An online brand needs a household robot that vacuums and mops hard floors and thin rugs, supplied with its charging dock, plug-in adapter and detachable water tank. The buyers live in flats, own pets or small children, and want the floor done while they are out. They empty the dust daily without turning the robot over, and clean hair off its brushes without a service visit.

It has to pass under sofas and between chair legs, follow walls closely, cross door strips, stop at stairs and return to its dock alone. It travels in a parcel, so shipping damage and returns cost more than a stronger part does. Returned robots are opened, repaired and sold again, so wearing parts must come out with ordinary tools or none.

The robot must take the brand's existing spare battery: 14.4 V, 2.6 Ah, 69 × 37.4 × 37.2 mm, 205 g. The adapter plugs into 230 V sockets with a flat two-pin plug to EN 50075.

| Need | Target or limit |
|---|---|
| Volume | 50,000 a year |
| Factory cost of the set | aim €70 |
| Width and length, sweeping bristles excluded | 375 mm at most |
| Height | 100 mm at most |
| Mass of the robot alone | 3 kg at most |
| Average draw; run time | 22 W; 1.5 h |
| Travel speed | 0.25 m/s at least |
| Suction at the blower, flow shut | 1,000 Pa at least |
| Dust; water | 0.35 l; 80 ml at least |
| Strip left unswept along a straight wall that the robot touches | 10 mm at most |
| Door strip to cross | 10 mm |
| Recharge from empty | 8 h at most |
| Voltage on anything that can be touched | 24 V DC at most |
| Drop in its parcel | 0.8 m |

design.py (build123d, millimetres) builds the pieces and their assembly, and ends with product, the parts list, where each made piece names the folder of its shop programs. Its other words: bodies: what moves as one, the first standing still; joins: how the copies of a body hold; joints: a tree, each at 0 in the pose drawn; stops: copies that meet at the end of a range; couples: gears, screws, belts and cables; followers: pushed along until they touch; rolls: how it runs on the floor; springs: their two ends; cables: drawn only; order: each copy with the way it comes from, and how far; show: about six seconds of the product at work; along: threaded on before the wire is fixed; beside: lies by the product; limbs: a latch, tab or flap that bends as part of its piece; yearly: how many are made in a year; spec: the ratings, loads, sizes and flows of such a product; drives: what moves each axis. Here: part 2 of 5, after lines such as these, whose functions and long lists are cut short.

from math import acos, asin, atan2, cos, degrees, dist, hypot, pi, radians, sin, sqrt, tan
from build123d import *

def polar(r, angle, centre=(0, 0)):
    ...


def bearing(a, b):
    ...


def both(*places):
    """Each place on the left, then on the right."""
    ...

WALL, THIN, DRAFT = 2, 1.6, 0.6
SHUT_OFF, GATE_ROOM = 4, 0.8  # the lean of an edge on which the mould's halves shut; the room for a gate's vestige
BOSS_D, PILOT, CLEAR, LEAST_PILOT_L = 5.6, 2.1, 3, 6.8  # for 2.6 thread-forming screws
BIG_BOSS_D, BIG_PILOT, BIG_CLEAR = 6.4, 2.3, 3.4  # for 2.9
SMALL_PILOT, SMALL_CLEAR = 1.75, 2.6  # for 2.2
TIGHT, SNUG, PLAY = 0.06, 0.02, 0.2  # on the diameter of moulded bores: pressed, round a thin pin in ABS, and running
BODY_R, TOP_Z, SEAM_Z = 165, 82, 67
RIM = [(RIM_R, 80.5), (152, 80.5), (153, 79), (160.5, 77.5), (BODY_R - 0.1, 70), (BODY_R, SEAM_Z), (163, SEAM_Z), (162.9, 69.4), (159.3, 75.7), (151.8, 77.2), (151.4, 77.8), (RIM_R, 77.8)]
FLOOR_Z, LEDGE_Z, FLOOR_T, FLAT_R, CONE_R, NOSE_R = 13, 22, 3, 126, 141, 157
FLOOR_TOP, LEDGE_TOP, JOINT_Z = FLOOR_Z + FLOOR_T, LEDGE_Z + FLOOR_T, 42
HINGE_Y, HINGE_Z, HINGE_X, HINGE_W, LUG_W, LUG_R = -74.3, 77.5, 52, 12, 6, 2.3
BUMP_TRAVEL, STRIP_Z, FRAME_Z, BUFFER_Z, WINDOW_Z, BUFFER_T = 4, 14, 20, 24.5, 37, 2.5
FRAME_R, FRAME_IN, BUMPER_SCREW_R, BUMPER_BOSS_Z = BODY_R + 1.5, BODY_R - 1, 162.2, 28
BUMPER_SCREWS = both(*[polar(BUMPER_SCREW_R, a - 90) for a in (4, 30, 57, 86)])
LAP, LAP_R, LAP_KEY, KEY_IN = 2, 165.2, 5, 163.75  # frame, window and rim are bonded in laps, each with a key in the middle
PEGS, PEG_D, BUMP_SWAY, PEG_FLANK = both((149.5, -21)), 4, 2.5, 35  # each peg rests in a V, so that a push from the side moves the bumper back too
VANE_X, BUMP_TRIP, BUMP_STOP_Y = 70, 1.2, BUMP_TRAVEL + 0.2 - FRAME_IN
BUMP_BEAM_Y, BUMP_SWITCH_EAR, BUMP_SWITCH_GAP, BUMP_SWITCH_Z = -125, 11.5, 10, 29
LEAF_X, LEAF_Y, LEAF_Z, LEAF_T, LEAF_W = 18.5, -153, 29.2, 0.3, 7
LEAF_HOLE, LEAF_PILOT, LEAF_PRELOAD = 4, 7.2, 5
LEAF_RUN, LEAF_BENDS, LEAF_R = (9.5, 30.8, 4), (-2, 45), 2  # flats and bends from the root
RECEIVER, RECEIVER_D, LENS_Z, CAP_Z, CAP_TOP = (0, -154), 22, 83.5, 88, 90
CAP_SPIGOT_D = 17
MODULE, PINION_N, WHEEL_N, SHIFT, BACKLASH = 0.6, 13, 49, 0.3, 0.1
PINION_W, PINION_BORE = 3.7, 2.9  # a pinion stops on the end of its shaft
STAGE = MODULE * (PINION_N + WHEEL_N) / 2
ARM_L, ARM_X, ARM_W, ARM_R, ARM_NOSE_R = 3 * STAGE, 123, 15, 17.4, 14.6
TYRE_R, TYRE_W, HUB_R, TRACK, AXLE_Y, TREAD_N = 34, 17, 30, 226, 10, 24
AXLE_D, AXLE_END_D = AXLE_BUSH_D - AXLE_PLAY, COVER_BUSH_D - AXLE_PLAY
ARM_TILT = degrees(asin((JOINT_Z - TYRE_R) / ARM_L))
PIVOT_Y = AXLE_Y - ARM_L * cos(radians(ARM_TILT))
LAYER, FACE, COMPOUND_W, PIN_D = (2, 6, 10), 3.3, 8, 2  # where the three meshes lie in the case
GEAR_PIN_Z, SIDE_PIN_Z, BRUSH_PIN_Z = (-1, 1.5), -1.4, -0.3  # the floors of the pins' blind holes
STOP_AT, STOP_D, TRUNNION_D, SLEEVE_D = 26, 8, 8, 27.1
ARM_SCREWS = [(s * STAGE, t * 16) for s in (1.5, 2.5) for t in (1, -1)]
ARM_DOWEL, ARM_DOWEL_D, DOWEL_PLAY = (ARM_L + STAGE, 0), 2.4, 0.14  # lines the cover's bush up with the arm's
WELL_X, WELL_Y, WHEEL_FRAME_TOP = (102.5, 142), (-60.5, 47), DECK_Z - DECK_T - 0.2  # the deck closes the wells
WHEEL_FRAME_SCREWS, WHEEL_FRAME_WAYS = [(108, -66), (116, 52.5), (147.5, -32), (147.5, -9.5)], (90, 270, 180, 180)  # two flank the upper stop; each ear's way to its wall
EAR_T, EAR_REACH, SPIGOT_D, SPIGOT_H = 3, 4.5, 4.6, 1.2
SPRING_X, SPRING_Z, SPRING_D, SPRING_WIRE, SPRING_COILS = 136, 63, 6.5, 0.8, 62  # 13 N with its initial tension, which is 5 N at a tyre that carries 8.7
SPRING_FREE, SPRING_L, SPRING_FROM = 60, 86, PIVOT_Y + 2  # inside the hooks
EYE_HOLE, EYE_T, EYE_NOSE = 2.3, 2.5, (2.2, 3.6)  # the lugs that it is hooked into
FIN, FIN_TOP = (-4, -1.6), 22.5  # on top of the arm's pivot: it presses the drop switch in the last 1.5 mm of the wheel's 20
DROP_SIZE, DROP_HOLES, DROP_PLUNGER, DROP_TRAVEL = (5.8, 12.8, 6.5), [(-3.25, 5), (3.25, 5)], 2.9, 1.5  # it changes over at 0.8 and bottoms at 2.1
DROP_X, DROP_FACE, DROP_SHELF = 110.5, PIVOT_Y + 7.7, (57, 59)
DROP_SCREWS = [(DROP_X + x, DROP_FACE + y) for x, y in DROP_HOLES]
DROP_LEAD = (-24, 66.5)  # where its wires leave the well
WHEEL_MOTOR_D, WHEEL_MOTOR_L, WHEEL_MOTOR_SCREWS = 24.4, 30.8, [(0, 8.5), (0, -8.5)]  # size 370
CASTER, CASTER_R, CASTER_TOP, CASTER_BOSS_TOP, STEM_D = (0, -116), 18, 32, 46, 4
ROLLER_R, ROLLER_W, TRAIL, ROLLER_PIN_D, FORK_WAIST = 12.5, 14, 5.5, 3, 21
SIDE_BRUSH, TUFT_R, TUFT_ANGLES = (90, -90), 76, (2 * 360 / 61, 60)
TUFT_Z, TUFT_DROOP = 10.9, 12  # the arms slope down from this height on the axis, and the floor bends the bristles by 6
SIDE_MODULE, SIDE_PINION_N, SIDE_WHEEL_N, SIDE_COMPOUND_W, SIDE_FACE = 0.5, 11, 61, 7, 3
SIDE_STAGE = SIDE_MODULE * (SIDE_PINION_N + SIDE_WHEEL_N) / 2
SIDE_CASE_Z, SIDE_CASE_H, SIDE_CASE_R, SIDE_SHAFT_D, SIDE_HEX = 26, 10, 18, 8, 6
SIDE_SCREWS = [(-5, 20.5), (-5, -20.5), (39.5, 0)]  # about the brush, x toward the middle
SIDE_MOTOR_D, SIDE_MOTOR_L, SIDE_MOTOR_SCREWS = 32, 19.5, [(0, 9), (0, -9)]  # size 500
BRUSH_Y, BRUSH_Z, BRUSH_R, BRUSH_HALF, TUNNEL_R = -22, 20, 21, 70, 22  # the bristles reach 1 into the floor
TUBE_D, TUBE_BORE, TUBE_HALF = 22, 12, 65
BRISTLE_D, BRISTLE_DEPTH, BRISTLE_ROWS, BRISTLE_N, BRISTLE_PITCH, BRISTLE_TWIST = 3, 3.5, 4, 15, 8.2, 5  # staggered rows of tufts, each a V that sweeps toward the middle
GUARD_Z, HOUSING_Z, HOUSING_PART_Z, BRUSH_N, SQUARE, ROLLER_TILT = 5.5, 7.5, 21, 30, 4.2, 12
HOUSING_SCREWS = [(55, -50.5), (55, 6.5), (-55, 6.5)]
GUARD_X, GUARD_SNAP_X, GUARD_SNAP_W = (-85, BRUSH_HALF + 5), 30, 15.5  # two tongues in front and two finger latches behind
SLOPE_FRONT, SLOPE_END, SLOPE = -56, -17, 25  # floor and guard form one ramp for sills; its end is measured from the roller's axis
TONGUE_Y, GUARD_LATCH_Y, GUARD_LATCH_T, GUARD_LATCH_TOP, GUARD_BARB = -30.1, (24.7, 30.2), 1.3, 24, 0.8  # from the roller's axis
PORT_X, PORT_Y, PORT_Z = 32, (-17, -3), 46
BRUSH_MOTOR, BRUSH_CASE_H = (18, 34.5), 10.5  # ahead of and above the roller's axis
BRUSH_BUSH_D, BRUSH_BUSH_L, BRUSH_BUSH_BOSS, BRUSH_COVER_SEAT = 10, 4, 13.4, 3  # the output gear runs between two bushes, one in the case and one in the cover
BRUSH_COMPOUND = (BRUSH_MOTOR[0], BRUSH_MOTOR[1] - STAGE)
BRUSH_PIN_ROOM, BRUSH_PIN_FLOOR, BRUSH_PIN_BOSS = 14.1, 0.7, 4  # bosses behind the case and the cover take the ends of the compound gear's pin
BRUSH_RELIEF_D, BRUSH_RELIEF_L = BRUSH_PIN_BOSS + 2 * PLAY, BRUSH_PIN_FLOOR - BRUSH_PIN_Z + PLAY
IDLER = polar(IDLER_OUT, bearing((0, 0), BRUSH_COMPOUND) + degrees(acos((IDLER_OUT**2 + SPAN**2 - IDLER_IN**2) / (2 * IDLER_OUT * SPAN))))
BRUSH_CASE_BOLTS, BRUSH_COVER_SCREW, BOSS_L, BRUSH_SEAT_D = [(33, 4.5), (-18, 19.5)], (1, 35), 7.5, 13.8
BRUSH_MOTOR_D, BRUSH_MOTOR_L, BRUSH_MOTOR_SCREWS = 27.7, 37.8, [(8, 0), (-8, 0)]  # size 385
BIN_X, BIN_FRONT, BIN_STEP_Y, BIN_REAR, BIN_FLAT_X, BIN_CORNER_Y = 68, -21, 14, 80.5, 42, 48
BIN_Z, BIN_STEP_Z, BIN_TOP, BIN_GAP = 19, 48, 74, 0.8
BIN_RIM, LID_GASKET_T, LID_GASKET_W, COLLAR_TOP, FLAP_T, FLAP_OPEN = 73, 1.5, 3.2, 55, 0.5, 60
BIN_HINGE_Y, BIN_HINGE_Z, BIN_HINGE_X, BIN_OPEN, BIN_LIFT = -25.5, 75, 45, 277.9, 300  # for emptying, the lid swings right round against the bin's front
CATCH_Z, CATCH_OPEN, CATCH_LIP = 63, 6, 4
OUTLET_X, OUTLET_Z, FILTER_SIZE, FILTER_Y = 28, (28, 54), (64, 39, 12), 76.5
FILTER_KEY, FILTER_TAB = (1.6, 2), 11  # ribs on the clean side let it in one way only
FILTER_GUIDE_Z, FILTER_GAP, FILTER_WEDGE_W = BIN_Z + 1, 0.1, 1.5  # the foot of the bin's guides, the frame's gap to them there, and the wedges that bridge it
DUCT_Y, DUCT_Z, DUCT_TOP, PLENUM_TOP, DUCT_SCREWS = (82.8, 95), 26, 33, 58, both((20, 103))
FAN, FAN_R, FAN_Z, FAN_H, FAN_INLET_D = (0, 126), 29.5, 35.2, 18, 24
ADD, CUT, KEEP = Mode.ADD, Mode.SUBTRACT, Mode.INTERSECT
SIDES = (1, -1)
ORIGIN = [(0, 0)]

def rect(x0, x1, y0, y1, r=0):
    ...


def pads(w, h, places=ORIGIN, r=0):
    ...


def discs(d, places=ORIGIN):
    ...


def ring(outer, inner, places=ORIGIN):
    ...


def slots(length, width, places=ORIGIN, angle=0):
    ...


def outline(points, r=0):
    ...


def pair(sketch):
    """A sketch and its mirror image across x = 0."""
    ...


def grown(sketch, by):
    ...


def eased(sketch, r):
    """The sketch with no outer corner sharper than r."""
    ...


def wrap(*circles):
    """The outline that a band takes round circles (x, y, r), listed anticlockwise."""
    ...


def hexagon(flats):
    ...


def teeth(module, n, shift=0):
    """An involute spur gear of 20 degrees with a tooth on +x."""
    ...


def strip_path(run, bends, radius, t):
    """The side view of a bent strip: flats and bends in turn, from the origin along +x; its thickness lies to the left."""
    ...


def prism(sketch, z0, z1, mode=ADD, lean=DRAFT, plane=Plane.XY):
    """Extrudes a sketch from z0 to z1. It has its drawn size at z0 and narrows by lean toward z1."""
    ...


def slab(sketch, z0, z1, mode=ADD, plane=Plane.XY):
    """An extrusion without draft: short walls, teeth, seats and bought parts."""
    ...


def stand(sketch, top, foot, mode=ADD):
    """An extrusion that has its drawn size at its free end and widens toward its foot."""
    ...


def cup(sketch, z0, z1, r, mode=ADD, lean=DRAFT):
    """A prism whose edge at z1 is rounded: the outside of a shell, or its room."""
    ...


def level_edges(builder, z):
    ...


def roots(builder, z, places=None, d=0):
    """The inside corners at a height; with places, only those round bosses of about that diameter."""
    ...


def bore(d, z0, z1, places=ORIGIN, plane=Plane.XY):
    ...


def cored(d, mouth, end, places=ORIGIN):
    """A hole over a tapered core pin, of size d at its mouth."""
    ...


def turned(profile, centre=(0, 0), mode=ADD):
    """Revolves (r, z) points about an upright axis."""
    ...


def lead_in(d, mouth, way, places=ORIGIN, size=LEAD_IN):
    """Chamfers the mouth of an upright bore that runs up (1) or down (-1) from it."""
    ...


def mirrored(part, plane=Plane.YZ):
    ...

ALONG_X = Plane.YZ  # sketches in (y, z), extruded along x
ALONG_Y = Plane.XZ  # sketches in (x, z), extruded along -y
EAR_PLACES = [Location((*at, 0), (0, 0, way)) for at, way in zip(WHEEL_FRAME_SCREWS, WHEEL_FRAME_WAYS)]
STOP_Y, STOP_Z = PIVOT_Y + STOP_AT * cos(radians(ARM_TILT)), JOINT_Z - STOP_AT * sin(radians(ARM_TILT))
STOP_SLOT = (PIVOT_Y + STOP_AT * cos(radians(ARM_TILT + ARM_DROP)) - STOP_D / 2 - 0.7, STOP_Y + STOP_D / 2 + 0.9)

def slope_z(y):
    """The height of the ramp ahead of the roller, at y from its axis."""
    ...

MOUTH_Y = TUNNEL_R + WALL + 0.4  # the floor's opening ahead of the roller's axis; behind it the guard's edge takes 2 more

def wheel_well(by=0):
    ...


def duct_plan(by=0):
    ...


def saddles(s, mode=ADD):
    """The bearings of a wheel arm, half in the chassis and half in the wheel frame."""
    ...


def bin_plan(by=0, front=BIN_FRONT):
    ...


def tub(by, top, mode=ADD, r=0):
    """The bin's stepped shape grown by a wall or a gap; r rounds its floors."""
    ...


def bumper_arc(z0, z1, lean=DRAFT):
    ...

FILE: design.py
def make_bumper_rim():
    with BuildPart() as p:
        turned(RIM)
        fillet(level_edges(p, RIM[8][1]), WALL)  # under the shoulder
        bumper_arc(SEAM_Z - 1, TOP_Z)
        with BuildPart() as turret:
            stand(discs(RECEIVER_D - 0.6, [RECEIVER]), LENS_Z, 70)
            turned([(0, 60), (162, 60), (163.8, 69.6), (159.8, 76.5), (0, 76.5)], mode=CUT)
        stand(discs(RECEIVER_D - 4.6, [RECEIVER]) & discs(2 * 159), LENS_Z - WALL, 70, CUT)
        bore(5.2, LENS_Z - WALL, LENS_Z, [RECEIVER])
        slab(ring(RECEIVER_D - 4.1, RECEIVER_D - 6.5, [RECEIVER]), LENS_Z, LENS_Z + 0.8)  # locates the lens
        stand(rect(-LAP_KEY / 2, LAP_KEY / 2, -163.2, -161.7), SEAM_Z + 0.1, 72.5)
    return p.part


def make_bumper_window():
    rebate, tongue = WINDOW_Z + LAP + 0.1, SEAM_Z + LAP
    with BuildPart() as p:
        turned([(FRAME_R + 0.1, WINDOW_Z), (BODY_R, SEAM_Z), (BODY_R - 2.05, SEAM_Z), (BODY_R - 2.15, tongue), (BODY_R - 3.3, tongue), (FRAME_R - 2.8, rebate), (LAP_R, rebate), (LAP_R + 0.1, WINDOW_Z)])
        bumper_arc(WINDOW_Z - 1, tongue + 1)
        slab(rect(-LAP_KEY / 2, LAP_KEY / 2, -LAP_R - 0.5, -KEY_IN), WINDOW_Z, rebate)
        slab(rect(-LAP_KEY / 2 - 0.15, LAP_KEY / 2 + 0.15, -170, -160), SEAM_Z, tongue, CUT)
    return p.part


def vanes():
    return pair(rect(VANE_X - 0.8, VANE_X + 0.8, -160, BUMP_BEAM_Y - BUMP_TRIP)) & discs(2 * FRAME_IN + 1)


def runners():
    """The bumper's ends ride on these."""
    return pair(rect(152, 170, PEGS[0][1] - 2, PEGS[0][1] + 2)) & discs(2 * FRAME_IN + 1)


def make_bumper_frame():
    with BuildPart() as p:
        turned([(FRAME_R + 0.1, FRAME_Z), (FRAME_R - 0.1, WINDOW_Z), (LAP_R + 0.05, WINDOW_Z), (LAP_R - 0.05, WINDOW_Z + LAP), (FRAME_IN + 0.12, WINDOW_Z + LAP), (FRAME_IN - 0.1, FRAME_Z)])
        bumper_arc(FRAME_Z, WINDOW_Z + LAP + 1)
        slab(rect(-LAP_KEY / 2 - 0.1, LAP_KEY / 2 + 0.1, -170, -160), WINDOW_Z, WINDOW_Z + LAP, CUT)
        slab(rect(-LAP_KEY / 2 - 0.1, LAP_KEY / 2 + 0.1, 0.6 - FRAME_R, -160), WINDOW_Z - GATE_ROOM, WINDOW_Z, CUT)  # room for the window's gate
        bosses = Sketch([wrap((*at, 2.6), (*polar(FRAME_R, bearing((0, 0), at)), 2.6)) for at in BUMPER_SCREWS])
        stand(bosses & discs(2 * FRAME_IN + 2), BUMPER_BOSS_Z, FRAME_Z)
        cored(PILOT, FRAME_Z, BUMPER_BOSS_Z, BUMPER_SCREWS)
        prism(vanes(), LEDGE_TOP, WINDOW_Z)
        slab(runners(), LEDGE_TOP, LEDGE_TOP + 2.5)
    return p.part


def buffer_arc(mode=ADD):
    prism(rect(-175, 175, -175, -18.2), BUFFER_Z, WINDOW_Z, mode, SHUT_OFF)


def make_bumper_buffer():
    with BuildPart() as p:
        r = FRAME_R + BUFFER_T
        turned([(FRAME_R + 0.05, BUFFER_Z), (r - 0.6, BUFFER_Z), (r, BUFFER_Z + 1), (r - 0.1, WINDOW_Z - 2.8), (r - 1.6, WINDOW_Z - 1), (FRAME_R - 0.08, WINDOW_Z - 1)])
        buffer_arc(KEEP)
    return p.part


def make_bumper_strip():
    with BuildPart() as p:
        turned([(150, STRIP_Z), (FRAME_R - 4, STRIP_Z), (FRAME_R, FRAME_Z - 1), (FRAME_R + 0.05, FRAME_Z), (FRAME_IN, FRAME_Z), (FRAME_R - 5, STRIP_Z + WALL), (152, STRIP_Z + WALL), (151.8, LEDGE_Z - 0.2), (150.1, LEDGE_Z - 0.2)])
        fillet(level_edges(p, STRIP_Z + WALL), WALL / 2)
        bumper_arc(STRIP_Z, LEDGE_Z)
        prism(discs(8.4, BUMPER_SCREWS) & discs(2 * BUMPER_SCREW_R), STRIP_Z + 1, FRAME_Z)
        with BuildPart():
            stand(discs(8.1, BUMPER_SCREWS), FRAME_Z, FRAME_Z - 3.5)
            turned([(0, STRIP_Z), (FRAME_R - 4.7, STRIP_Z), (FRAME_R - 0.7, FRAME_Z - 1), (FRAME_R - 0.7, FRAME_Z), (0, FRAME_Z)], mode=KEEP)
        stand(discs(5.2, BUMPER_SCREWS), FRAME_Z - WALL, STRIP_Z - 1, CUT)
        bore(CLEAR, STRIP_Z, FRAME_Z, BUMPER_SCREWS)
        stand(discs(PEG_D - 0.06, PEGS), LEDGE_TOP - 0.2, STRIP_Z)
    return p.part


def make_leaf_spring():
    with BuildPart() as p:
        slab(strip_path(LEAF_RUN, LEAF_BENDS, LEAF_R, LEAF_T), -LEAF_W / 2, LEAF_W / 2)
        bore(SMALL_CLEAR, -1, 1, [(LEAF_HOLE, 0)], ALONG_Y)
    return p.part


def make_receiver_lens():
    r, h = RECEIVER_D / 2 - 0.4, CAP_Z - LENS_Z
    with BuildPart() as p:
        turned([(r, 0), (r - 0.1, h), (5, h), (0, h - 2), (0, h - 3.2), (5.2, h - 1.2), (r - 1.7, h - 1.2), (r - 1.6, 0)])  # the cone turns beams from all round downward
        slab(ring(CAP_SPIGOT_D, CAP_SPIGOT_D - 2), h, h + 0.7)
    return p.part


def make_receiver_cap():
    with BuildPart() as p:
        slab(discs(RECEIVER_D), 0, CAP_TOP - CAP_Z)
        fillet(p.edges().group_by(Axis.Z)[-1], 0.8)
        bore(CAP_SPIGOT_D + PLAY, 0, 0.8)
    return p.part


# Gears
def make_wheel_pinion(shaft=2, module=MODULE, n=PINION_N):
    with BuildPart() as p:
        slab(teeth(module, n, SHIFT), 0, PINION_W)
        bore(shaft - TIGHT, 0, PINION_BORE)
        lead_in(shaft - TIGHT, 0, 1, size=0.3)
    return p.part


def make_brush_pinion():
    return make_wheel_pinion(shaft=2.3)


def make_side_pinion():
    return make_wheel_pinion(module=SIDE_MODULE, n=SIDE_PINION_N)


def make_compound_gear(module=MODULE, small=PINION_N, large=WHEEL_N, width=COMPOUND_W, face=FACE):
    with BuildPart() as p:
        slab(teeth(module, large, -SHIFT), 0, face)
        slab(ring(module * (large - 9), 6), 0, face - THIN, CUT)
        slab(teeth(module, small, SHIFT), face, width)
        bore(PIN_D + PLAY, 0, width)
        lead_in(PIN_D + PLAY, 0, 1, size=0.3)
        lead_in(PIN_D + PLAY, width, -1, size=0.3)
    return p.part


def make_side_compound_gear():
    return make_compound_gear(SIDE_MODULE, SIDE_PINION_N, SIDE_WHEEL_N, SIDE_COMPOUND_W, SIDE_FACE)


def make_axle_gear():
    """Its sleeve reaches down to the bush and sets the wheel's end play."""
    w = ARM_W - LAYER[2] - 0.7
    with BuildPart() as p:
        slab(teeth(MODULE, WHEEL_N, -SHIFT), 0, w)
        slab(ring(MODULE * (WHEEL_N - 9), 8), WALL, w, CUT)
        prism(discs(6.3), 0, LAYER[0] - LAYER[2] - 0.2)
        bore(AXLE_END_D - TIGHT, LAYER[0] - LAYER[2] - 0.2, w)
        lead_in(AXLE_END_D - TIGHT, LAYER[0] - LAYER[2] - 0.2, 1, size=0.3)
    return p.part


def make_idler_gear():
    with BuildPart() as p:
        slab(teeth(MODULE, BRUSH_N, -SHIFT), 0, 3.8)
        slab(ring(12.6, 7.4), WALL, 3.8, CUT)
        bore(4 + PLAY, 0, 3.8)
        lead_in(4 + PLAY, 0, 1)
    return p.part


def make_brush_output_gear():
    with BuildPart() as p:
        slab(BRUSH_TURN * teeth(MODULE, BRUSH_N, SHIFT), 0, 3.8)
        slab(discs(5.9), 0, -6.7)
        prism(pads(SQUARE, SQUARE, r=0.6), -6.7, -13.5)
        slab(discs(5.9), 3.8, BRUSH_CASE_H - 2.7)  # runs in the cover's bush
        prism(discs(2.6), BRUSH_CASE_H - 2.7, -5.5, CUT)
    return p.part


SIDE_HUB_Z, SIDE_HUB_FLOOR, SIDE_HUB_TOP = 4.8, 8.5, 12.7
SIDE_SHAFT_END, SIDE_HEX_TOP = SIDE_HUB_FLOOR - SIDE_CASE_Z - 2, SIDE_HUB_TOP + 0.2 - SIDE_CASE_Z - 2


def make_side_output_gear():
    with BuildPart() as p:
        slab(teeth(SIDE_MODULE, SIDE_WHEEL_N, -SHIFT), 0, SIDE_FACE)
        slab(ring(SIDE_MODULE * (SIDE_WHEEL_N - 9), SIDE_SHAFT_D + 3), 0, SIDE_FACE - THIN, CUT)
        prism(discs(SIDE_SHAFT_D), 0, SIDE_HEX_TOP, lean=0.55)
        prism(hexagon(SIDE_HEX), SIDE_HEX_TOP, SIDE_SHAFT_END)
        prism(discs(4.6), SIDE_FACE, SIDE_HEX_TOP + 2.5, CUT, 2)
        bore(SMALL_PILOT, SIDE_SHAFT_END, SIDE_HEX_TOP + 1.5)
    return p.part


# Wheel arm: x runs from the pivot to the axle, z outward from the motor's face
def arm_plan(by=0):
    return wrap((0, 0, ARM_NOSE_R + by), (STAGE, 0, ARM_R + by), (ARM_L, 0, ARM_R + by), (STAGE, 0, ARM_R + by))


def arm_outline(by=0):
    return grown(grown(arm_plan(by) + discs(5.6 + 2 * by, [*ARM_SCREWS, ARM_DOWEL]), 1), -1)


def arm_room():
    with BuildSketch() as s:
        add(arm_plan(-THIN) - discs(5, ARM_SCREWS))
        fillet([v for v in s.vertices() if min(dist((v.X, v.Y), at) for at in ARM_SCREWS) < 2.6], 1.2)
    return s.sketch


ARM_BOSS_Z = THIN - 9.2
SPRING_LUG_Z = SPRING_X - ARM_X


def spring_lug(back, low=-3.4):
    """A lug about the point where a hook bears: the hook passes through its hole and round its nose, toward +x."""
    length, width = EYE_NOSE
    return rect(-back, 0, low, 3.4, 0.5) + rect(-1, length, -width / 2, width / 2, 0.8)


def arm_lug():
    return Rot(0, 0, ARM_TILT) * Pos(SPRING_FROM - PIVOT_Y, SPRING_Z - JOINT_Z) * spring_lug(SPRING_FROM - PIVOT_Y - FIN[0] - 0.5, -8)


def arm_fin():
    """It blends into the motor's sleeve."""
    return grown(grown(rect(*FIN, ARM_NOSE_R - 2, FIN_TOP) + discs(2 * ARM_NOSE_R - 0.6), 1), -1) & rect(FIN[0] - 3, FIN[1] + 3, ARM_NOSE_R - 2, FIN_TOP)


def make_left_arm():
    pins, sleeve_end = [(STAGE, 0), (2 * STAGE, 0)], WELL_X[0] + 0.3 - ARM_X
    with BuildPart() as p:
        prism(arm_outline(), ARM_W, 0)
        prism(Rot(0, 0, ARM_TILT) * arm_fin(), ARM_W, DROP_X - ARM_X - 2.5)
        slab(arm_lug(), SPRING_LUG_Z - EYE_T / 2, SPRING_LUG_Z + EYE_T / 2)
        slab(Rot(0, 0, ARM_TILT) * discs(EYE_HOLE, [(SPRING_FROM - PIVOT_Y - EYE_HOLE / 2, SPRING_Z - JOINT_Z)]), 0, ARM_W, CUT)
        cup(arm_room(), ARM_W, THIN, THIN / 2, CUT)
        with BuildPart() as sleeve:
            slab(discs(2 * ARM_R), 0, THIN / 2)
            prism(discs(2 * ARM_NOSE_R - 0.4), 0, sleeve_end, lean=0.9)
            fillet(roots(sleeve, 0), THIN / 2)
            prism(arm_plan(), ARM_W, sleeve_end, KEEP)
        prism(discs(SLEEVE_D), sleeve_end, sleeve_end - 3, lean=1.5)
        stand(discs(WHEEL_MOTOR_D + 0.1), 0, sleeve_end - 4, CUT)
        fillet(roots(p, 0, ORIGIN, WHEEL_MOTOR_D), 0.7)  # inside the rounded edge of the motor's can
        lead_in(WHEEL_MOTOR_D + 0.6, sleeve_end - 3, 1, size=0.3)
        slab(discs(5, pins[:1]), -2, LAYER[0] - 0.15)
        stand(discs(5, pins[1:]), LAYER[1] - 0.15, THIN)
        fillet(roots(p, THIN, pins[1:], 5), THIN / 4)
        for at, foot, top in zip(pins, GEAR_PIN_Z, LAYER):
            bore(PIN_D - SNUG, foot, LAYER[1], [at])
            lead_in(PIN_D, top - 0.15, -1, [at], 0.3)
        prism(discs(12, [(ARM_L, 0)]), 0, ARM_BOSS_Z)
        fillet(roots(p, 0, [(ARM_L, 0)], 12), THIN / 2)
        cored(8 + TIGHT, THIN, THIN - 8, [(ARM_L, 0)])  # the bush tightens as it goes home, between this shoulder and the gear
        lead_in(8 + TIGHT, THIN, -1, [(ARM_L, 0)])
        bore(AXLE_D + 0.8, ARM_BOSS_Z, 0, [(ARM_L, 0)])
        bore(6.6, 0, THIN)
        bore(3.3, 0, THIN, WHEEL_MOTOR_SCREWS)
        cored(SMALL_PILOT, ARM_W, THIN + 1, ARM_SCREWS)
        slab(slots(ARM_DOWEL_D + 3 * DOWEL_PLAY, ARM_DOWEL_D + DOWEL_PLAY, [ARM_DOWEL]), ARM_W, ARM_W - 4, CUT)  # the gear pins set the cover lengthways
        cored(ARM_DOWEL_D, ARM_W - 4, THIN + 1, [ARM_DOWEL])
        lead_in(ARM_DOWEL_D + DOWEL_PLAY, ARM_W, -1, [ARM_DOWEL], 0.3)
    return p.part


def make_right_arm():
    return mirrored(make_left_arm(), Plane.XZ)


COVER_BUSH_Z = ARM_W - 0.55


def make_arm_cover():
    top, shoulder = ARM_W + THIN, WELL_X[1] - 0.3 - ARM_X
    with BuildPart() as p:
        slab(arm_outline(), ARM_W, top)
        slab((arm_plan(-THIN - 0.08) - arm_plan(-THIN - 1.1)) & rect(-20, 8, -20, 20), ARM_W, ARM_W - 1.5)  # locating lip
        slab(discs(ARM_DOWEL_D, [ARM_DOWEL]), ARM_W, ARM_W - 3)
        ribs = pads(ARM_L, 1.3, [(ARM_L / 2, y) for y in (-3.4, 3.4)]) + pads(1.3, 2 * ARM_R - 9, [(STOP_AT, 0)])
        slab(ribs + discs(STOP_D + 3.4, [(STOP_AT, 0)]) + discs(12, [(ARM_L, 0)]), top, shoulder - 0.1)  # carry the stop peg's load
        prism(discs(11), top, shoulder)
        prism(discs(TRUNNION_D), shoulder, shoulder + 2.9)
        prism(discs(4.6), ARM_W, shoulder + 1.2, CUT)
        prism(discs(STOP_D + 0.04, [(STOP_AT, 0)]), top, shoulder + 2.6)
        cored(3.6, ARM_W, shoulder + 1, [(STOP_AT, 0)])
        stand(discs(5, [(STAGE, 0)]), LAYER[0] + COMPOUND_W + 0.15, ARM_W)
        slab(discs(5, [(2 * STAGE, 0)]), LAYER[1] + COMPOUND_W + 0.15, ARM_W)
        for k, foot in enumerate(GEAR_PIN_Z, 1):
            bore(PIN_D + 0.05, LAYER[2], foot + 14.1, [(k * STAGE, 0)])
            lead_in(PIN_D + 0.05, LAYER[k - 1] + COMPOUND_W + 0.15, 1, [(k * STAGE, 0)])
        bore(8 - TIGHT, ARM_W, COVER_BUSH_Z + 3, [(ARM_L, 0)])  # the bush lies between this shoulder and the gear
        lead_in(8 - TIGHT, ARM_W, 1, [(ARM_L, 0)], 0.3)
        bore(AXLE_END_D + 0.8, ARM_W, shoulder, [(ARM_L, 0)])
        bore(SMALL_CLEAR, ARM_W, top, ARM_SCREWS)
    return p.part


AXLE_L, AXLE_HEAD = 36, (7, 1.2)
AXLE_KNURLS, AXLE_STEP = ((1, 10), (23, 32)), 20  # the gear's knurl lies on the thinner end, so that it passes the first bush


def headed(shank, length, head=AXLE_HEAD):
    """The profile of a pin with a flat head under z = 0."""
    (d, h), r = head, shank / 2
    return [(0, -h), (d / 2 - 0.3, -h), (d / 2, 0.3 - h), (d / 2, 0), (r, 0), (r, length - 0.4), (r - 0.4, length), (0, length)]


def axle_profile():
    return [*headed(AXLE_D, AXLE_L)[:5], (AXLE_D / 2, AXLE_STEP - 1), (AXLE_END_D / 2, AXLE_STEP), *headed(AXLE_END_D, AXLE_L)[5:]]


def make_axle():
    with BuildPart() as p:
        turned(axle_profile())
    return p.part


HUB_FACE = TRACK / 2 - TYRE_W / 2


def make_wheel_hub():
    boss = ARM_X + ARM_BOSS_Z - 0.2 - HUB_FACE
    with BuildPart() as p:
        stand(discs(2 * HUB_R), 0, TYRE_W)
        stand(discs(2 * HUB_R - 2 * WALL), WALL, TYRE_W + 1, CUT)
        for a in range(0, 180, 60):
            prism(Rot(0, 0, a) * pads(2 * HUB_R - 3, 1.3), WALL, 8)
        stand(discs(9), boss, WALL)
        bore(AXLE_D - TIGHT, 0, boss)
        lead_in(AXLE_D - TIGHT, 0, 1)
    return p.part


def make_tyre():
    with BuildPart() as p:
        turned([(HUB_R, 0), (TYRE_R - 0.8, 0), (TYRE_R, 0.8), (TYRE_R, TYRE_W - 0.8), (TYRE_R - 0.8, TYRE_W), (HUB_R + TYRE_W * tan(radians(DRAFT)), TYRE_W)])
        for row, (z0, z1) in enumerate(((0, TYRE_W / 2), (TYRE_W, TYRE_W / 2))):
            grooves = [Rot(0, 0, (k + row / 2) * 360 / TREAD_N) * rect(TYRE_R - 1.4, TYRE_R + 1, -1, 1) for k in range(TREAD_N)]
            prism(Sketch(grooves), z0, z1, CUT, 1)
    return p.part


DROP_PILOT, DROP_BOSS = 1.6, 5


def frame_lug():
    return Location((SPRING_X, SPRING_FROM + SPRING_L, 0), (0, 0, -90)) * spring_lug(WELL_Y[1] - SPRING_FROM - SPRING_L + 1)


def frame_notches(mode=ADD):
    prism(rect(WELL_X[1] - 1, WELL_X[1] + WALL + 1, STOP_SLOT[0] + 0.4, STOP_SLOT[1] - 0.4), JOINT_Z, STOP_Z + STOP_D / 2, mode, SHUT_OFF)
    saddles(1, mode)


def make_left_wheel_frame():
    (x0, x1), (low, high), ear_top = WELL_X, DROP_SHELF, JOINT_Z + EAR_T
    with BuildPart() as p:
        prism(wheel_well(WALL + 0.1), JOINT_Z, WHEEL_FRAME_TOP)
        for place in EAR_PLACES:
            slab(place * (discs(9) + rect(0, EAR_REACH, -4.5, 4.5)), JOINT_Z, ear_top)
            with BuildPart():  # gussets
                prism(place * pads(EAR_REACH + 2, 1.3, [(EAR_REACH / 2 - 1, y) for y in (-3.7, 3.7)]), ear_top, ear_top + 9)
                slab(outline([(-1, ear_top), (EAR_REACH, ear_top), (EAR_REACH, ear_top + 9)]), -5, 5, KEEP, Plane(place * Location(ALONG_Y)))
        prism(wheel_well(), JOINT_Z, low, CUT)
        prism(wheel_well(-0.16), low, WHEEL_FRAME_TOP, CUT, -DRAFT)

        # the drop switch's shelf, the way for its wires, and the spring's lug
        slab(rect(x0 - 1, DROP_X + DROP_SIZE[1] / 2, DROP_FACE, DROP_FACE + DROP_SIZE[2] + 1), low, high)
        slab(discs(4.4, DROP_SCREWS) + rect(x0 - 1, DROP_SCREWS[1][0], DROP_SCREWS[0][1] - 0.8, DROP_SCREWS[0][1] + 0.8), low, high - DROP_BOSS)
        bore(DROP_PILOT, high - DROP_BOSS, high, DROP_SCREWS)
        prism(pads(6, 3, [(x0, DROP_LEAD[0])]), DROP_LEAD[1] - 0.7, WHEEL_FRAME_TOP, CUT, -3)
        slab(frame_lug(), SPRING_Z - EYE_T / 2, SPRING_Z + EYE_T / 2)
        stand(rect(SPRING_X - 3.3, SPRING_X + 3.3, WELL_Y[1] - 1, WELL_Y[1] + 1), low, SPRING_Z)
        bore(EYE_HOLE, low, WHEEL_FRAME_TOP, [(SPRING_X, SPRING_FROM + SPRING_L + EYE_HOLE / 2)])

        # the arm's upper stop and bearings, and the screw holes; one spigot's seat is round and the other a slot
        frame_notches(CUT)
        bore(BIG_CLEAR, JOINT_Z, ear_top, WHEEL_FRAME_SCREWS)
        slab(slots(SPIGOT_D + 0.6, SPIGOT_D + 0.06, WHEEL_FRAME_SCREWS[:1]) + discs(SPIGOT_D + 0.06, WHEEL_FRAME_SCREWS[2:3]), JOINT_Z, JOINT_Z + SPIGOT_H + 0.1, CUT)
        lead_in(SPIGOT_D + 0.06, JOINT_Z, 1, WHEEL_FRAME_SCREWS[::2])
    return p.part


def make_right_wheel_frame():
    return mirrored(make_left_wheel_frame())


def coil(d, wire, length):
    with BuildPart() as p:
        slab(ring(d, d - 2 * wire), 0, length)
    return p.part


def make_wheel_spring():
    return coil(SPRING_D, SPRING_WIRE, SPRING_L)


# Caster, about its swivel
def make_caster_fork():
    """Its cheeks lie inside the roller's outline, so that a sill meets the roller."""
    cheek, roof = ROLLER_W / 2 + 0.3, CASTER_TOP - 5
    with BuildPart() as p:
        turned([(0, CASTER_TOP), (4.5, CASTER_TOP), (4.6, roof + WALL), (CASTER_R - 2, roof + WALL), (CASTER_R - 0.1, roof), (CASTER_R, FORK_WAIST), (CASTER_R - 2, FORK_WAIST), (CASTER_R - 2.2, roof), (0, roof)])
        with BuildPart():
            stand(pair(rect(cheek + 0.2, cheek + 2.7, -20, 20)) & discs(2 * CASTER_R - 3), ROLLER_R - 4, roof + 0.5)
            slab(wrap((TRAIL, ROLLER_R, 4), (14, roof, 1), (-16, roof, 1)), -20, 20, KEEP, ALONG_X)
        fillet(roots(p, roof) + roots(p, roof + WALL), WALL / 2)
        bore(STEM_D - TIGHT, roof, CASTER_TOP)
        lead_in(STEM_D - TIGHT, roof, 1)
        bore(ROLLER_PIN_D - TIGHT, -20, 20, [(TRAIL, ROLLER_R)], ALONG_X)
    return p.part

def make_caster_roller():
    h, r = ROLLER_W / 2 - 0.1, ROLLER_R
    with BuildPart() as p:
        turned([(1.6, -h), (r - 1.6, -h), (r - 0.4, -h + 3), (r, 0), (r - 0.4, h - 3), (r - 1.6, h), (1.6, h)])
        for way in SIDES:
            prism(ring(2 * r - 6, 6.4), way * h, way * 1, CUT)
            lead_in(ROLLER_PIN_D + PLAY, way * h, -way, size=0.3)
    return p.part


STEM_GROOVE = CASTER_BOSS_TOP + 0.2 - (CASTER_TOP - 5)
STEM_L, STEM_KNURL, CLIP_D, CLIP_GROOVE_W = STEM_GROOVE + 2.5, (0.6, 4.6), 3.2, 0.65


def make_caster_stem():
    with BuildPart() as p:
        turned(headed(STEM_D, STEM_L))
        slab(ring(6, CLIP_D), STEM_GROOVE, STEM_GROOVE + CLIP_GROOVE_W, CUT)  # for a DIN 6799 clip 3.2
    return p.part


# Side brush drive, about the brush
def side_plan(by=0):
    return wrap((0, 0, SIDE_CASE_R + by), (SIDE_STAGE, 0, SIDE_CASE_R + by))


def side_flange():
    return side_plan() + discs(8.4, SIDE_SCREWS)


def make_side_gear_case():
    with BuildPart() as p:
        prism(side_plan(), SIDE_CASE_H - WALL, 0)
        slab(side_flange(), SIDE_CASE_H - WALL, SIDE_CASE_H)
        prism(side_plan(-THIN), SIDE_CASE_H, THIN, CUT)
        prism(discs(12), 0, FLOOR_Z - SIDE_CASE_Z)
        slab(discs(11) + discs(4.6, [(SIDE_STAGE, 0)]), THIN, 1.85)
        slab(discs(4.6, [(SIDE_STAGE, 0)]), 0, SIDE_PIN_Z - 1.2)
        prism(discs(SIDE_SHAFT_D + PLAY), 1.85, FLOOR_Z - SIDE_CASE_Z, CUT, 0.55)
        lead_in(SIDE_SHAFT_D + PLAY, 1.85, -1)
        bore(PIN_D - SNUG, SIDE_PIN_Z, 2, [(SIDE_STAGE, 0)])
        lead_in(PIN_D, 1.85, -1, [(SIDE_STAGE, 0)], 0.3)
        bore(CLEAR, 0, SIDE_CASE_H, SIDE_SCREWS)
    return p.part


def make_side_gear_cover():
    with BuildPart() as p:
        slab(side_flange(), 0, THIN)
        slab(side_plan(-THIN - 0.15) - side_plan(-THIN - 1.15), 0, -0.7)  # locating lip
        slab(discs(5, [(SIDE_STAGE, 0)]), 0, -0.85)
        bore(PIN_D + 0.05, -1, SIDE_PIN_Z + 12.1 - SIDE_CASE_H, [(SIDE_STAGE, 0)])
        lead_in(PIN_D + 0.05, -0.85, 1, [(SIDE_STAGE, 0)])
        bore(6.6, 0, THIN)
        lead_in(6.6, THIN, -1, size=0.3)
        bore(2.8, 0, THIN, SIDE_MOTOR_SCREWS)
        bore(CLEAR, 0, THIN, SIDE_SCREWS)
    return p.part


ARM_ROOT, ARM_TIP, TUFT_D = 18, 30, 2
TUFT_AXIS = Plane((0, 0, TUFT_Z), x_dir=(0, 1, 0), z_dir=(cos(radians(TUFT_DROOP)), 0, -sin(radians(TUFT_DROOP))))


def tuft_height(r):
    return TUFT_Z - r * tan(radians(TUFT_DROOP))


def make_side_brush_hub():
    with BuildPart() as p:
        turned([(0, SIDE_HUB_Z), (5.5, SIDE_HUB_Z), (10, 6.6), (10.5, tuft_height(10.5)), (10, 11), (5.6, SIDE_HUB_TOP), (0, SIDE_HUB_TOP)])
        for a in range(0, 360, 120):
            radial = Plane(Rot(0, 0, a) * Location(TUFT_AXIS))
            slab(discs(3.6), 8, ARM_TIP + 2, plane=radial)
            bore(TUFT_D, ARM_ROOT, ARM_TIP + 2, plane=radial)
        slab(discs(2 * ARM_TIP), 0, SIDE_HUB_TOP, KEEP)
        prism(hexagon(SIDE_HEX + 0.05), SIDE_HUB_TOP, SIDE_HUB_FLOOR, CUT)
        prism(discs(7), SIDE_HUB_Z, SIDE_HUB_FLOOR - THIN, CUT, 5)
        bore(SMALL_CLEAR, 0, SIDE_HUB_FLOOR)
    return p.part


def make_tuft():
    with BuildPart() as p:
        slab(discs(TUFT_D), ARM_ROOT, ARM_TIP + 5, plane=TUFT_AXIS)
        for k in range(-4, 5):
            start, end = TUFT_AXIS.from_local_coords((k / 8, 0, ARM_TIP + 4)), Vector(*polar(TUFT_R - abs(k) / 3, 1.6 * k), 0.3 + 0.6 * (k % 2))
            way = Vector(*polar(1, 2.6 * k), -tan(radians(TUFT_DROOP)))
            sweep(Plane(start, z_dir=way) * discs(0.8), Edge.make_tangent_arc(start, way, end))
    return p.part


# Main brush
def vault(r, bottom):
    """The tunnel's section in (y, z)."""
    flare = (BRUSH_Z - bottom) * tan(radians(DRAFT))
    way = 1 if r == TUNNEL_R else -1
    legs = outline([(BRUSH_Y - r, BRUSH_Z), (BRUSH_Y - r - way * flare, bottom), (BRUSH_Y + r + way * flare, bottom), (BRUSH_Y + r, BRUSH_Z)])
    return legs + (discs(2 * r, [(BRUSH_Y, BRUSH_Z)]) & rect(-60, 60, BRUSH_Z, 60))


def on_brush(places):
    """Places on the brush's gear case as (y, z)."""
    return [(BRUSH_Y - x, BRUSH_Z + y) for x, y in places]


def make_brush_housing():
    end, outer = BRUSH_HALF + WALL, TUNNEL_R + WALL
    with BuildPart() as p:
        slab(vault(outer, HOUSING_Z), -end, end, plane=ALONG_X)
        stand(rect(-PORT_X - 3, PORT_X + 3, PORT_Y[0] - 3, PORT_Y[1] + 3, 4), PORT_Z, 26)
        for x, y in HOUSING_SCREWS:
            slab(wrap((x, y, 3.6), (x, BRUSH_Y + (outer - 3.6) * (1 if y > BRUSH_Y else -1), 3.6)), HOUSING_PART_Z, HOUSING_PART_Z + WALL)
        for y, z in on_brush(BRUSH_CASE_BOLTS):
            toward = 1 if y < BRUSH_Y else 0
            boss = wrap((y, z, 2.7), (y + 9 * toward, z - 8 * (1 - toward), 2.7 + 0.1 * (1 - toward))) & rect(-70, 10, z - 2.7 if toward else 0, 60)
            slab(boss, -end, -end + BOSS_L, plane=ALONG_X)
            bore(PILOT, -end, -end + BOSS_L, [(y, z)], ALONG_X)
        with BuildPart(mode=CUT) as tunnel:
            slab(vault(TUNNEL_R, HOUSING_Z - 1), -end, end, plane=ALONG_X)
            prism(pads(2 * BRUSH_HALF + 0.6, 100, [(0, BRUSH_Y)]), HOUSING_Z - 1, 50, KEEP)
            fillet([e for e in tunnel.edges() if abs(e.center().X) > BRUSH_HALF - 1 and e.center().Z > HOUSING_Z], WALL / 2)
        stand(rect(-PORT_X, PORT_X, *PORT_Y, 1.5), PORT_Z, 25, CUT)
        slab(outline([(BRUSH_Y + y, z) for y, z in ((-30, 0), (SLOPE_END, 0), (SLOPE_END, HOUSING_Z), (-30, slope_z(-30) + WALL))]), -end, end, CUT, ALONG_X)  # sits on the guard's ramp
        bore(BRUSH_SEAT_D, -end, -BRUSH_HALF + 1, [(BRUSH_Y, BRUSH_Z)], ALONG_X)
        bore(BRUSH_RELIEF_D, -end, -end + BRUSH_RELIEF_L, on_brush([BRUSH_COMPOUND]), ALONG_X)  # room for the gear pin's boss
        slab(wrap((BRUSH_Y, 0, 6.4), (BRUSH_Y, BRUSH_Z, 6.1)), BRUSH_HALF - 1, end, CUT, ALONG_X)
        bore(CLEAR, HOUSING_PART_Z, HOUSING_PART_Z + WALL, HOUSING_SCREWS)
    return p.part


def brush_case_plan(by=0):
    a, b = BRUSH_CASE_BOLTS
    return wrap((0, 0, 12 + by), (*a, 4.4 + by), (*BRUSH_MOTOR, 14 + by), (*b, 4.4 + by)) + discs(2 * (17.6 + by), [BRUSH_COMPOUND])


BRUSH_CASE_SCREWS = [*BRUSH_CASE_BOLTS, BRUSH_COVER_SCREW]
BRUSH_MOTOR_HOLES = [(BRUSH_MOTOR[0] + x, BRUSH_MOTOR[1] + y) for x, y in BRUSH_MOTOR_SCREWS]


def make_brush_gear_case():
    with BuildPart() as p:
        prism(brush_case_plan(), BRUSH_CASE_H, 0)
        cup(grown(grown(brush_case_plan(), 2), -2 - THIN), BRUSH_CASE_H, THIN, THIN / 2, CUT)
        stand(discs(6.2, BRUSH_CASE_SCREWS), BRUSH_CASE_H, THIN)
        prism(discs(BRUSH_BUSH_BOSS), 2.2, -3)
        bore(BRUSH_BUSH_D - TIGHT, -1.8, 2.2)  # the bush lies between this shoulder and the gear
        lead_in(BRUSH_BUSH_D - TIGHT, 2.2, -1)
        bore(7, -3, 0)
        slab(discs(7, [IDLER]), THIN, 2.25)
        prism(discs(4.04, [IDLER]), 2.25, 6.2)
        slab(discs(4.6, [BRUSH_COMPOUND]), THIN, 1.85)
        prism(discs(BRUSH_PIN_BOSS, [BRUSH_COMPOUND]), 0, BRUSH_PIN_Z - BRUSH_PIN_FLOOR)
        bore(PIN_D + SNUG, BRUSH_PIN_Z, 2, [BRUSH_COMPOUND])
        lead_in(PIN_D, 1.85, -1, [BRUSH_COMPOUND], 0.3)
        bore(10.1, 0, THIN, [BRUSH_MOTOR])
        lead_in(10.1, 0, 1, [BRUSH_MOTOR], 0.3)
        bore(2.8, 0, THIN, BRUSH_MOTOR_HOLES)
        cored(CLEAR + 0.1, BRUSH_CASE_H, 0, BRUSH_CASE_BOLTS)
        cored(PILOT, BRUSH_CASE_H, 2, [BRUSH_COVER_SCREW])
    return p.part


def make_brush_gear_cover():
    pin_end = BRUSH_PIN_Z + BRUSH_PIN_ROOM - BRUSH_CASE_H
    with BuildPart() as p:
        slab(brush_case_plan(), 0, THIN)
        slab(discs(4.6, [BRUSH_COMPOUND]), pin_end + BRUSH_PIN_FLOOR, -0.35)
        slab((brush_case_plan(-THIN - 0.15) - brush_case_plan(-THIN - 1.15)) & (rect(-14, 14, -14, 4) + rect(10, 34, 38, 50)), 0, -1.5)  # locating lips
        prism(ring(16.4, 13.4, [IDLER]) - discs(2 * 16.4, [BRUSH_COMPOUND]), 0, 6.4 - BRUSH_CASE_H)  # keeps the idler on its post
        stand(discs(BRUSH_BUSH_BOSS), -BRUSH_COVER_SEAT, 0)
        bore(BRUSH_BUSH_D - TIGHT, -BRUSH_COVER_SEAT, 0)
        lead_in(BRUSH_BUSH_D - TIGHT, -BRUSH_COVER_SEAT, 1)
        bore(PIN_D + SNUG, -1, pin_end, [BRUSH_COMPOUND])
        lead_in(PIN_D + SNUG, -0.35, 1, [BRUSH_COMPOUND])
        bore(CLEAR, 0, THIN, BRUSH_CASE_SCREWS)
        bore(10, 0, 0.5, [BRUSH_MOTOR])  # room for the pinion's gate and the motor's end play
    return p.part


BRISTLE_HALF = BRISTLE_N // 2
BRISTLE_SPOTS = [(360 * (row + 0.5) / BRISTLE_ROWS - BRISTLE_TWIST * (BRISTLE_HALF / 2 - abs(k)), BRISTLE_PITCH * (k + (row + 0.5) / BRISTLE_ROWS - 0.5)) for row in range(BRISTLE_ROWS) for k in range(-BRISTLE_HALF, BRISTLE_HALF + 1)]
BRISTLE_HOLES = [Plane((*polar(TUBE_D / 2, a), z), x_dir=(0, 0, 1), z_dir=(*polar(1, a), 0)) for a, z in BRISTLE_SPOTS]


def make_roller_tube():
    with BuildPart() as p:
        slab(ring(TUBE_D, TUBE_BORE), -TUBE_HALF, TUBE_HALF)
        with Locations(*BRISTLE_HOLES):
            Hole(BRISTLE_D / 2, BRISTLE_DEPTH)
    return p.part


def roller_cap():
    """A plug for the roller's tube with a flange that keeps hair off the bearing; z = 0 is the tube's end."""
    slab(discs(TUBE_D + 4), 0, WALL)
    prism(discs(TUBE_BORE - 0.04), 0, -9)


def make_roller_drive_cap():
    """Its socket is keyed on the output gear's square, and flares one way so that the roller can be tilted out of the tunnel."""
    depth, mouth = 7, SQUARE + 0.15
    with BuildPart() as p:
        roller_cap()
        prism(discs(TUBE_BORE - 2.5), -9, WALL - depth, CUT)
        flare = 2 * depth * tan(radians(ROLLER_TILT + 1))
        loft([Pos(0, 0, WALL) * pads(mouth, mouth + 0.05), Pos(0, 0, WALL - depth) * pads(mouth + 0.15, mouth + flare)], mode=CUT)
    return p.part


def make_roller_idle_cap():
    with BuildPart() as p:
        roller_cap()
        prism(ring(TUBE_BORE - 2.4, 6.6), -9, -1, CUT)
        bore(ROLLER_PIN_D - SNUG, WALL, -9)
        lead_in(ROLLER_PIN_D, WALL, -1, size=0.3)
        cored(4, -9, WALL - 5.6)
    return p.part


def make_roller_tuft():
    with BuildPart() as p:
        slab(discs(BRISTLE_D + 0.08), -BRISTLE_DEPTH, 0)
        for a, spread in ((0, 0), *[(a, 1) for a in range(0, 360, 60)]):
            strand = Plane((*polar(spread, a), 0), z_dir=(*polar(0.1 * spread, a), 1))
            slab(discs(0.8), -0.5, BRUSH_R - TUBE_D / 2 - 0.1 * spread, plane=strand)
    return p.part


ROLLER_PIN_HEAD = 1.7
ROLLER_PIN_L, ROLLER_PIN_KNURL = 12, (5.5, 10.3)  # plain in the bearing block, knurled in the cap
ROLLER_PIN = headed(ROLLER_PIN_D, ROLLER_PIN_L, (5.2, 1.2))


def make_roller_pin():
    with BuildPart() as p:
        turned(ROLLER_PIN)
    return p.part


def make_bearing_block():
    """z = 0 is the inside of the housing's end wall, y is up."""
    with BuildPart() as p:
        slab(discs(16), -2.7, -0.2)
        prism(discs(12) + rect(-6, 6, HOUSING_Z - BRUSH_Z, 0), -0.2, 4)
        prism(rect(-4.2, 4.2, HOUSING_Z - BRUSH_Z + 1.8, -4.5, 1), 4, 1.4, CUT)
        bore(ROLLER_PIN_D + PLAY, -2.7, 4)
        bore(5.8, ROLLER_PIN_HEAD - 0.2, 4)  # the pin's head keeps the block on the roller
    return p.part


GUARD_FRONT, GUARD_REAR, GUARD_WINDOW, GUARD_LATCH_OPEN, GUARD_TILT = 1 - MOUTH_Y, GUARD_LATCH_Y[0] + GUARD_LATCH_T, 32, 8, 15
TOE_Y = TONGUE_Y - 2


def guard_tongue():
    """Its toe lies on top of the floor's ramp, and its neck leans forward so that the guard swings in about it."""
    toe, root, neck = slope_z(TOE_Y) + FLOOR_T, GUARD_FRONT + 1, TONGUE_Y + 1
    return outline([(root, slope_z(root)), (root, slope_z(root) + WALL), (neck + 1.8, slope_z(neck + 1.8) + WALL), (neck + 1.4, toe + 1.6), (TOE_Y, toe + 1.6), (TOE_Y, toe), (TONGUE_Y, slope_z(TONGUE_Y) + FLOOR_T), (neck, slope_z(neck))])


def guard_latch():
    """An arch whose outer leg carries the barb and hangs down as the tab; 5 N on the tab frees it. The barb's face follows its swing, so a pull does not."""
    (inner, outer), t, top = GUARD_LATCH_Y, GUARD_LATCH_T, GUARD_LATCH_TOP
    back, tip = outer + t, outer + t + 0.2 + GUARD_BARB
    arch = wrap((inner + 2.2, top - 2, 2), (back - 2.2, top - 2, 2)) + outline([(inner, HOUSING_Z - 1), (inner + t, HOUSING_Z - 1), (inner + t, HOUSING_Z), (back - 0.1, HOUSING_Z), (back, FLOOR_TOP), (back - 0.2, top - 2), (inner + 0.2, top - 2)])
    hollow = outline([(inner + t, HOUSING_Z - 1), (outer, HOUSING_Z - 1), (outer - 0.2, top - t), (inner + t + 0.2, top - t)], 0.7)
    return arch - hollow + outline([(back - 0.5, FLOOR_TOP), (back + 0.2, FLOOR_TOP), (tip, FLOOR_TOP + 0.45), (tip, FLOOR_TOP + 0.9), (back - 0.5, FLOOR_TOP + 3.9)])


def guard_clip_lanes(mode=ADD):
    prism(pads(GUARD_SNAP_W, 80, both((GUARD_SNAP_X, 0))), GUARD_Z, GUARD_LATCH_TOP + 1, mode, SHUT_OFF)


def make_brush_guard():
    front, w = slope_z(GUARD_FRONT), GUARD_SNAP_W
    section = [(GUARD_FRONT, front), (SLOPE_END, GUARD_Z), (GUARD_REAR - 1, GUARD_Z), (GUARD_REAR, GUARD_Z + 1), (GUARD_REAR, HOUSING_Z), (SLOPE_END, HOUSING_Z), (GUARD_FRONT, front + WALL)]
    with BuildPart() as p:
        slab(outline(section), *GUARD_X, plane=ALONG_X)
        slab(rect(GUARD_X[0], GUARD_X[1] - 0.3, GUARD_FRONT, GUARD_REAR, 3), GUARD_Z, FLOOR_Z, KEEP)
        prism(pads(2 * TUBE_HALF + 4, GUARD_WINDOW, r=2), GUARD_Z, HOUSING_Z + 1, CUT, -30)
        with BuildPart():
            slab(guard_tongue() + guard_latch(), -GUARD_SNAP_X - w, GUARD_SNAP_X + w, plane=ALONG_X)
            guard_clip_lanes(KEEP)
    return p.part


SQUEEGEE = [(23, GUARD_Z), (17, GUARD_Z), (17, GUARD_Z - 0.8), (19, 0), (19.8, 0), (18.2, GUARD_Z - 1), (23, GUARD_Z - 1)]  # behind the roller's axis, and up
SQUEEGEE_HALF = TUBE_HALF + 2


def make_squeegee():
    """A rubber lip that closes the gap behind the suction mouth."""
    return flat_piece(outline(SQUEEGEE), 2 * SQUEEGEE_HALF)


# Bin and air way
def outlet_window(reach, mode=ADD):
    slab(rect(-OUTLET_X, OUTLET_X, *OUTLET_Z, 3), -BIN_REAR + 3, -reach, mode, ALONG_Y)


def catch_window(reach, mode=ADD):
    slab(rect(-3.4, 3.4, CATCH_Z - 0.05, CATCH_Z + 4), -BIN_REAR + 0.3, -reach, mode, ALONG_Y)


def make_bin():
    w, h, t = FILTER_SIZE
    with BuildPart() as p:
        tub(0, BIN_TOP)
        chamfer(p.edges().group_by(Axis.Z)[0], 1.2)  # leads it past the outlet gasket
        fillet(roots(p, BIN_STEP_Z), THIN / 2)
        tub(-THIN, BIN_TOP, CUT, THIN / 2)
        slab(bin_plan(1), BIN_RIM, BIN_TOP, CUT)
        slab(rect(-PORT_X, PORT_X, *PORT_Y, 1.5), BIN_STEP_Z, BIN_STEP_Z + THIN, CUT)
        prism(rect(-PORT_X - 1.4, PORT_X + 1.4, BIN_FRONT + 0.8, PORT_Y[1] + 1.4, 1.5) - rect(-PORT_X, PORT_X, *PORT_Y, 1.5), BIN_STEP_Z + THIN, COLLAR_TOP)  # the flap's seat
        fillet(roots(p, BIN_STEP_Z + THIN), THIN / 4)
        front = FILTER_Y - t - FILTER_GAP
        key, step = w / 2 + FILTER_KEY[0] + 0.4, FILTER_Y - FILTER_KEY[1] - 0.4
        guide = rect(w / 2 - 2.5, w / 2 + 2.2, front - 2, front) + rect(w / 2 + 0.2, w / 2 + 2.2, front - 2, step) + rect(key, key + 2, step - 2, BIN_REAR - 1.2)
        prism(pair(guide), FILTER_GUIDE_Z, 48)
        fillet([e for e in p.edges() if key - 1 < abs(e.center().X) < key + 3 and e.center().Y > FILTER_Y and e.length > 20 and e.is_interior], THIN / 4)
        outlet_window(BIN_REAR + 1, CUT)
        slab(outline([(BIN_REAR - 1, CATCH_Z), (BIN_REAR + 0.9, CATCH_Z), (BIN_REAR + 0.9, CATCH_Z + 0.5), (BIN_REAR - 1, CATCH_Z + 4)]), -3, 3, plane=ALONG_X)
        for s in SIDES:
            x0, x1 = s * BIN_HINGE_X, s * (BIN_HINGE_X + LUG_W)
            gusset = outline([(BIN_HINGE_Y, BIN_HINGE_Z - LUG_R + 0.1), (BIN_FRONT - 2, BIN_RIM - 2), (BIN_FRONT + 1, BIN_RIM - 2), (BIN_FRONT + 1, BIN_RIM), (BIN_FRONT - 0.3, BIN_RIM), (BIN_FRONT - 0.4, BIN_HINGE_Z), (BIN_HINGE_Y + 1, BIN_HINGE_Z + 2)])
            slab(discs(2 * LUG_R, [(BIN_HINGE_Y, BIN_HINGE_Z)]) + gusset, x0, x1, plane=ALONG_X)
            bore(PIN_D - SNUG, x0, x1, [(BIN_HINGE_Y, BIN_HINGE_Z)], ALONG_X)
    return p.part


def make_bin_lid():
    top, grips, pivot = BIN_TOP + WALL, [(0, 22), (0, 44)], (BIN_HINGE_Y, BIN_HINGE_Z)
    with BuildPart() as p:
        slab(bin_plan(), BIN_TOP, top)
        slab(bin_plan(-LID_GASKET_W - 0.5) - eased(bin_plan(-LID_GASKET_W - 1.7), 1), BIN_TOP, BIN_TOP - 2)
        fillet(roots(p, BIN_TOP), WALL / 4)
        cup(pads(49.2, 19.2, grips, 5.6), BIN_TOP, BIN_TOP - 11, 1.5 * THIN, lean=3)  # finger hollows, with the handle between them
        fillet(roots(p, BIN_TOP, grips, 49.2), THIN / 2)
        cup(pads(46.2, 16.2, grips, 4.1), top, BIN_TOP - 9.4, THIN / 2, CUT, 3)
        slab(rect(-7, 7, BIN_REAR - 1, BIN_REAR + 1.6), BIN_TOP, top)
        prism(rect(-7, 7, BIN_REAR + 0.2, BIN_REAR + 1.6), BIN_TOP, CATCH_Z - 2.5)
        slab(outline([(BIN_REAR + 0.4, CATCH_Z - 2.5), (BIN_REAR + 0.8 + CATCH_LIP, CATCH_Z - 4), (BIN_REAR + 1.4 + CATCH_LIP, CATCH_Z - 2.8), (BIN_REAR + 1.2, CATCH_Z - 0.9)]), -6.8, 6.8, plane=ALONG_X)  # a lip for the finger
        catch_window(BIN_REAR + 2, CUT)
        for s in SIDES:
            x0, x1 = s * (BIN_HINGE_X - 0.3), s * (BIN_HINGE_X - 0.3 - LUG_W)
            slab(discs(2 * LUG_R, [pivot]) + rect(BIN_HINGE_Y, BIN_FRONT + 1, BIN_TOP, top), x0, x1, plane=ALONG_X)
            bore(PIN_D + PLAY, x0, x1, [(BIN_HINGE_Y, BIN_HINGE_Z)], ALONG_X)
    return p.part


def make_bin_lid_gasket():
    return flat_piece(bin_plan() - bin_plan(-LID_GASKET_W), LID_GASKET_T)


FLAP_Y = BIN_FRONT + THIN + (BIN_TOP - COLLAR_TOP) * tan(radians(DRAFT))  # the inside of the bin's front wall


def make_inlet_flap():
    """Rubber sheet of 50 Shore A, bonded to its seat along the front edge. The air lifts it, and it falls shut on the dust when the blower stops."""
    return flat_piece(rect(-PORT_X - 2, PORT_X + 2, 0, PORT_Y[1] + 2 - FLAP_Y), FLAP_T)


def make_filter_frame():
    """z = 0 is the side toward the dust, where the mesh lies behind two bars. Two wedges take up the guides' draft, so that the gasket is squeezed up to its top."""
    w, h, t = FILTER_SIZE
    guide_foot, end, inside = h / 2 + BIN_Z + THIN - FILTER_GUIDE_Z, h / 2 - WALL, w / 2 - WALL
    wedge = outline([*[(y, -FILTER_GAP - (guide_foot - y) * tan(radians(DRAFT))) for y in (-end, end - WALL)], (end, 0), (-end, 0)])  # its lower end runs out as a lead-in
    with BuildPart() as p:
        prism(pads(w, h, r=2), t, 0)
        slab(pads(w + 2 * FILTER_KEY[0], h - 6, r=1), t - FILTER_KEY[1], t)
        prism(rect(-1, 1, -h / 2 - FILTER_TAB, 1 - h / 2, 0.8), t, 1)  # to pull it out by
        for s in SIDES:
            slab(wedge, s * inside, s * (inside + FILTER_WEDGE_W), plane=ALONG_X)
        prism(pads(w - 3, h - 3, r=0.6), t, 1.4, CUT)
        slab(pads(17, h - 8, [(-19, 0), (0, 0), (19, 0)], 1), 0, 1.4, CUT)
    return p.part


def duct_mouth(mode=ADD):
    prism(rect(-OUTLET_X, OUTLET_X, DUCT_Y[0] - 2, DUCT_Y[0] + 5), DUCT_Z, OUTLET_Z[1], mode, SHUT_OFF)


def make_fan_duct():
    with BuildPart() as p:
        prism(duct_plan(), DUCT_Z, DUCT_TOP)
        prism(rect(-33, 33, *DUCT_Y, 2.6), DUCT_Z, PLENUM_TOP)
        slab(discs(7.2, DUCT_SCREWS) + pads(6, 7.2, both((17, DUCT_SCREWS[0][1]))), DUCT_Z, DUCT_Z + WALL)
        cup(eased(duct_plan(-WALL) & rect(-20, 20, DUCT_Y[0] + 2 * WALL, 170), 1.5) & duct_plan(-WALL), DUCT_Z, DUCT_TOP - WALL, WALL / 2, CUT)
        cup(rect(-33 + WALL, 33 - WALL, DUCT_Y[0] + WALL, DUCT_Y[1] - WALL, 1.5), DUCT_Z, PLENUM_TOP - WALL, WALL / 2, CUT)
        duct_mouth(CUT)
        bore(FAN_INLET_D - 1, DUCT_TOP - WALL, DUCT_TOP, [FAN])
        bore(CLEAR, DUCT_Z, DUCT_Z + WALL, DUCT_SCREWS)
    return p.part


def flat_piece(sketch, t):
    with BuildPart() as p:
        slab(sketch, 0, t)
    return p.part


def port_gasket_plan():
    w, d = 2 * PORT_X, PORT_Y[1] - PORT_Y[0]
    return pads(w + 5.4, d + 5.4, r=4) - pads(w, d, r=1.5)


def outlet_gasket_plan():
    w, h = 2 * OUTLET_X, OUTLET_Z[1] - OUTLET_Z[0]
    return pads(w + 9, h + 9, r=4) - pads(w, h, r=2)


def fan_gasket_plan():
    return ring(FAN_INLET_D + 6.4, FAN_INLET_D - 1)


def make_port_gasket():
    return flat_piece(port_gasket_plan(), 3)


def make_outlet_gasket():
    return flat_piece(outlet_gasket_plan(), 4)


def make_filter_gasket():
    w, h, t = FILTER_SIZE
    return flat_piece(pads(w, h - 0.4, r=2) - pads(w - 7, h - 7, r=1), 3)


def make_fan_gasket():
    return flat_piece(fan_gasket_plan(), 3)
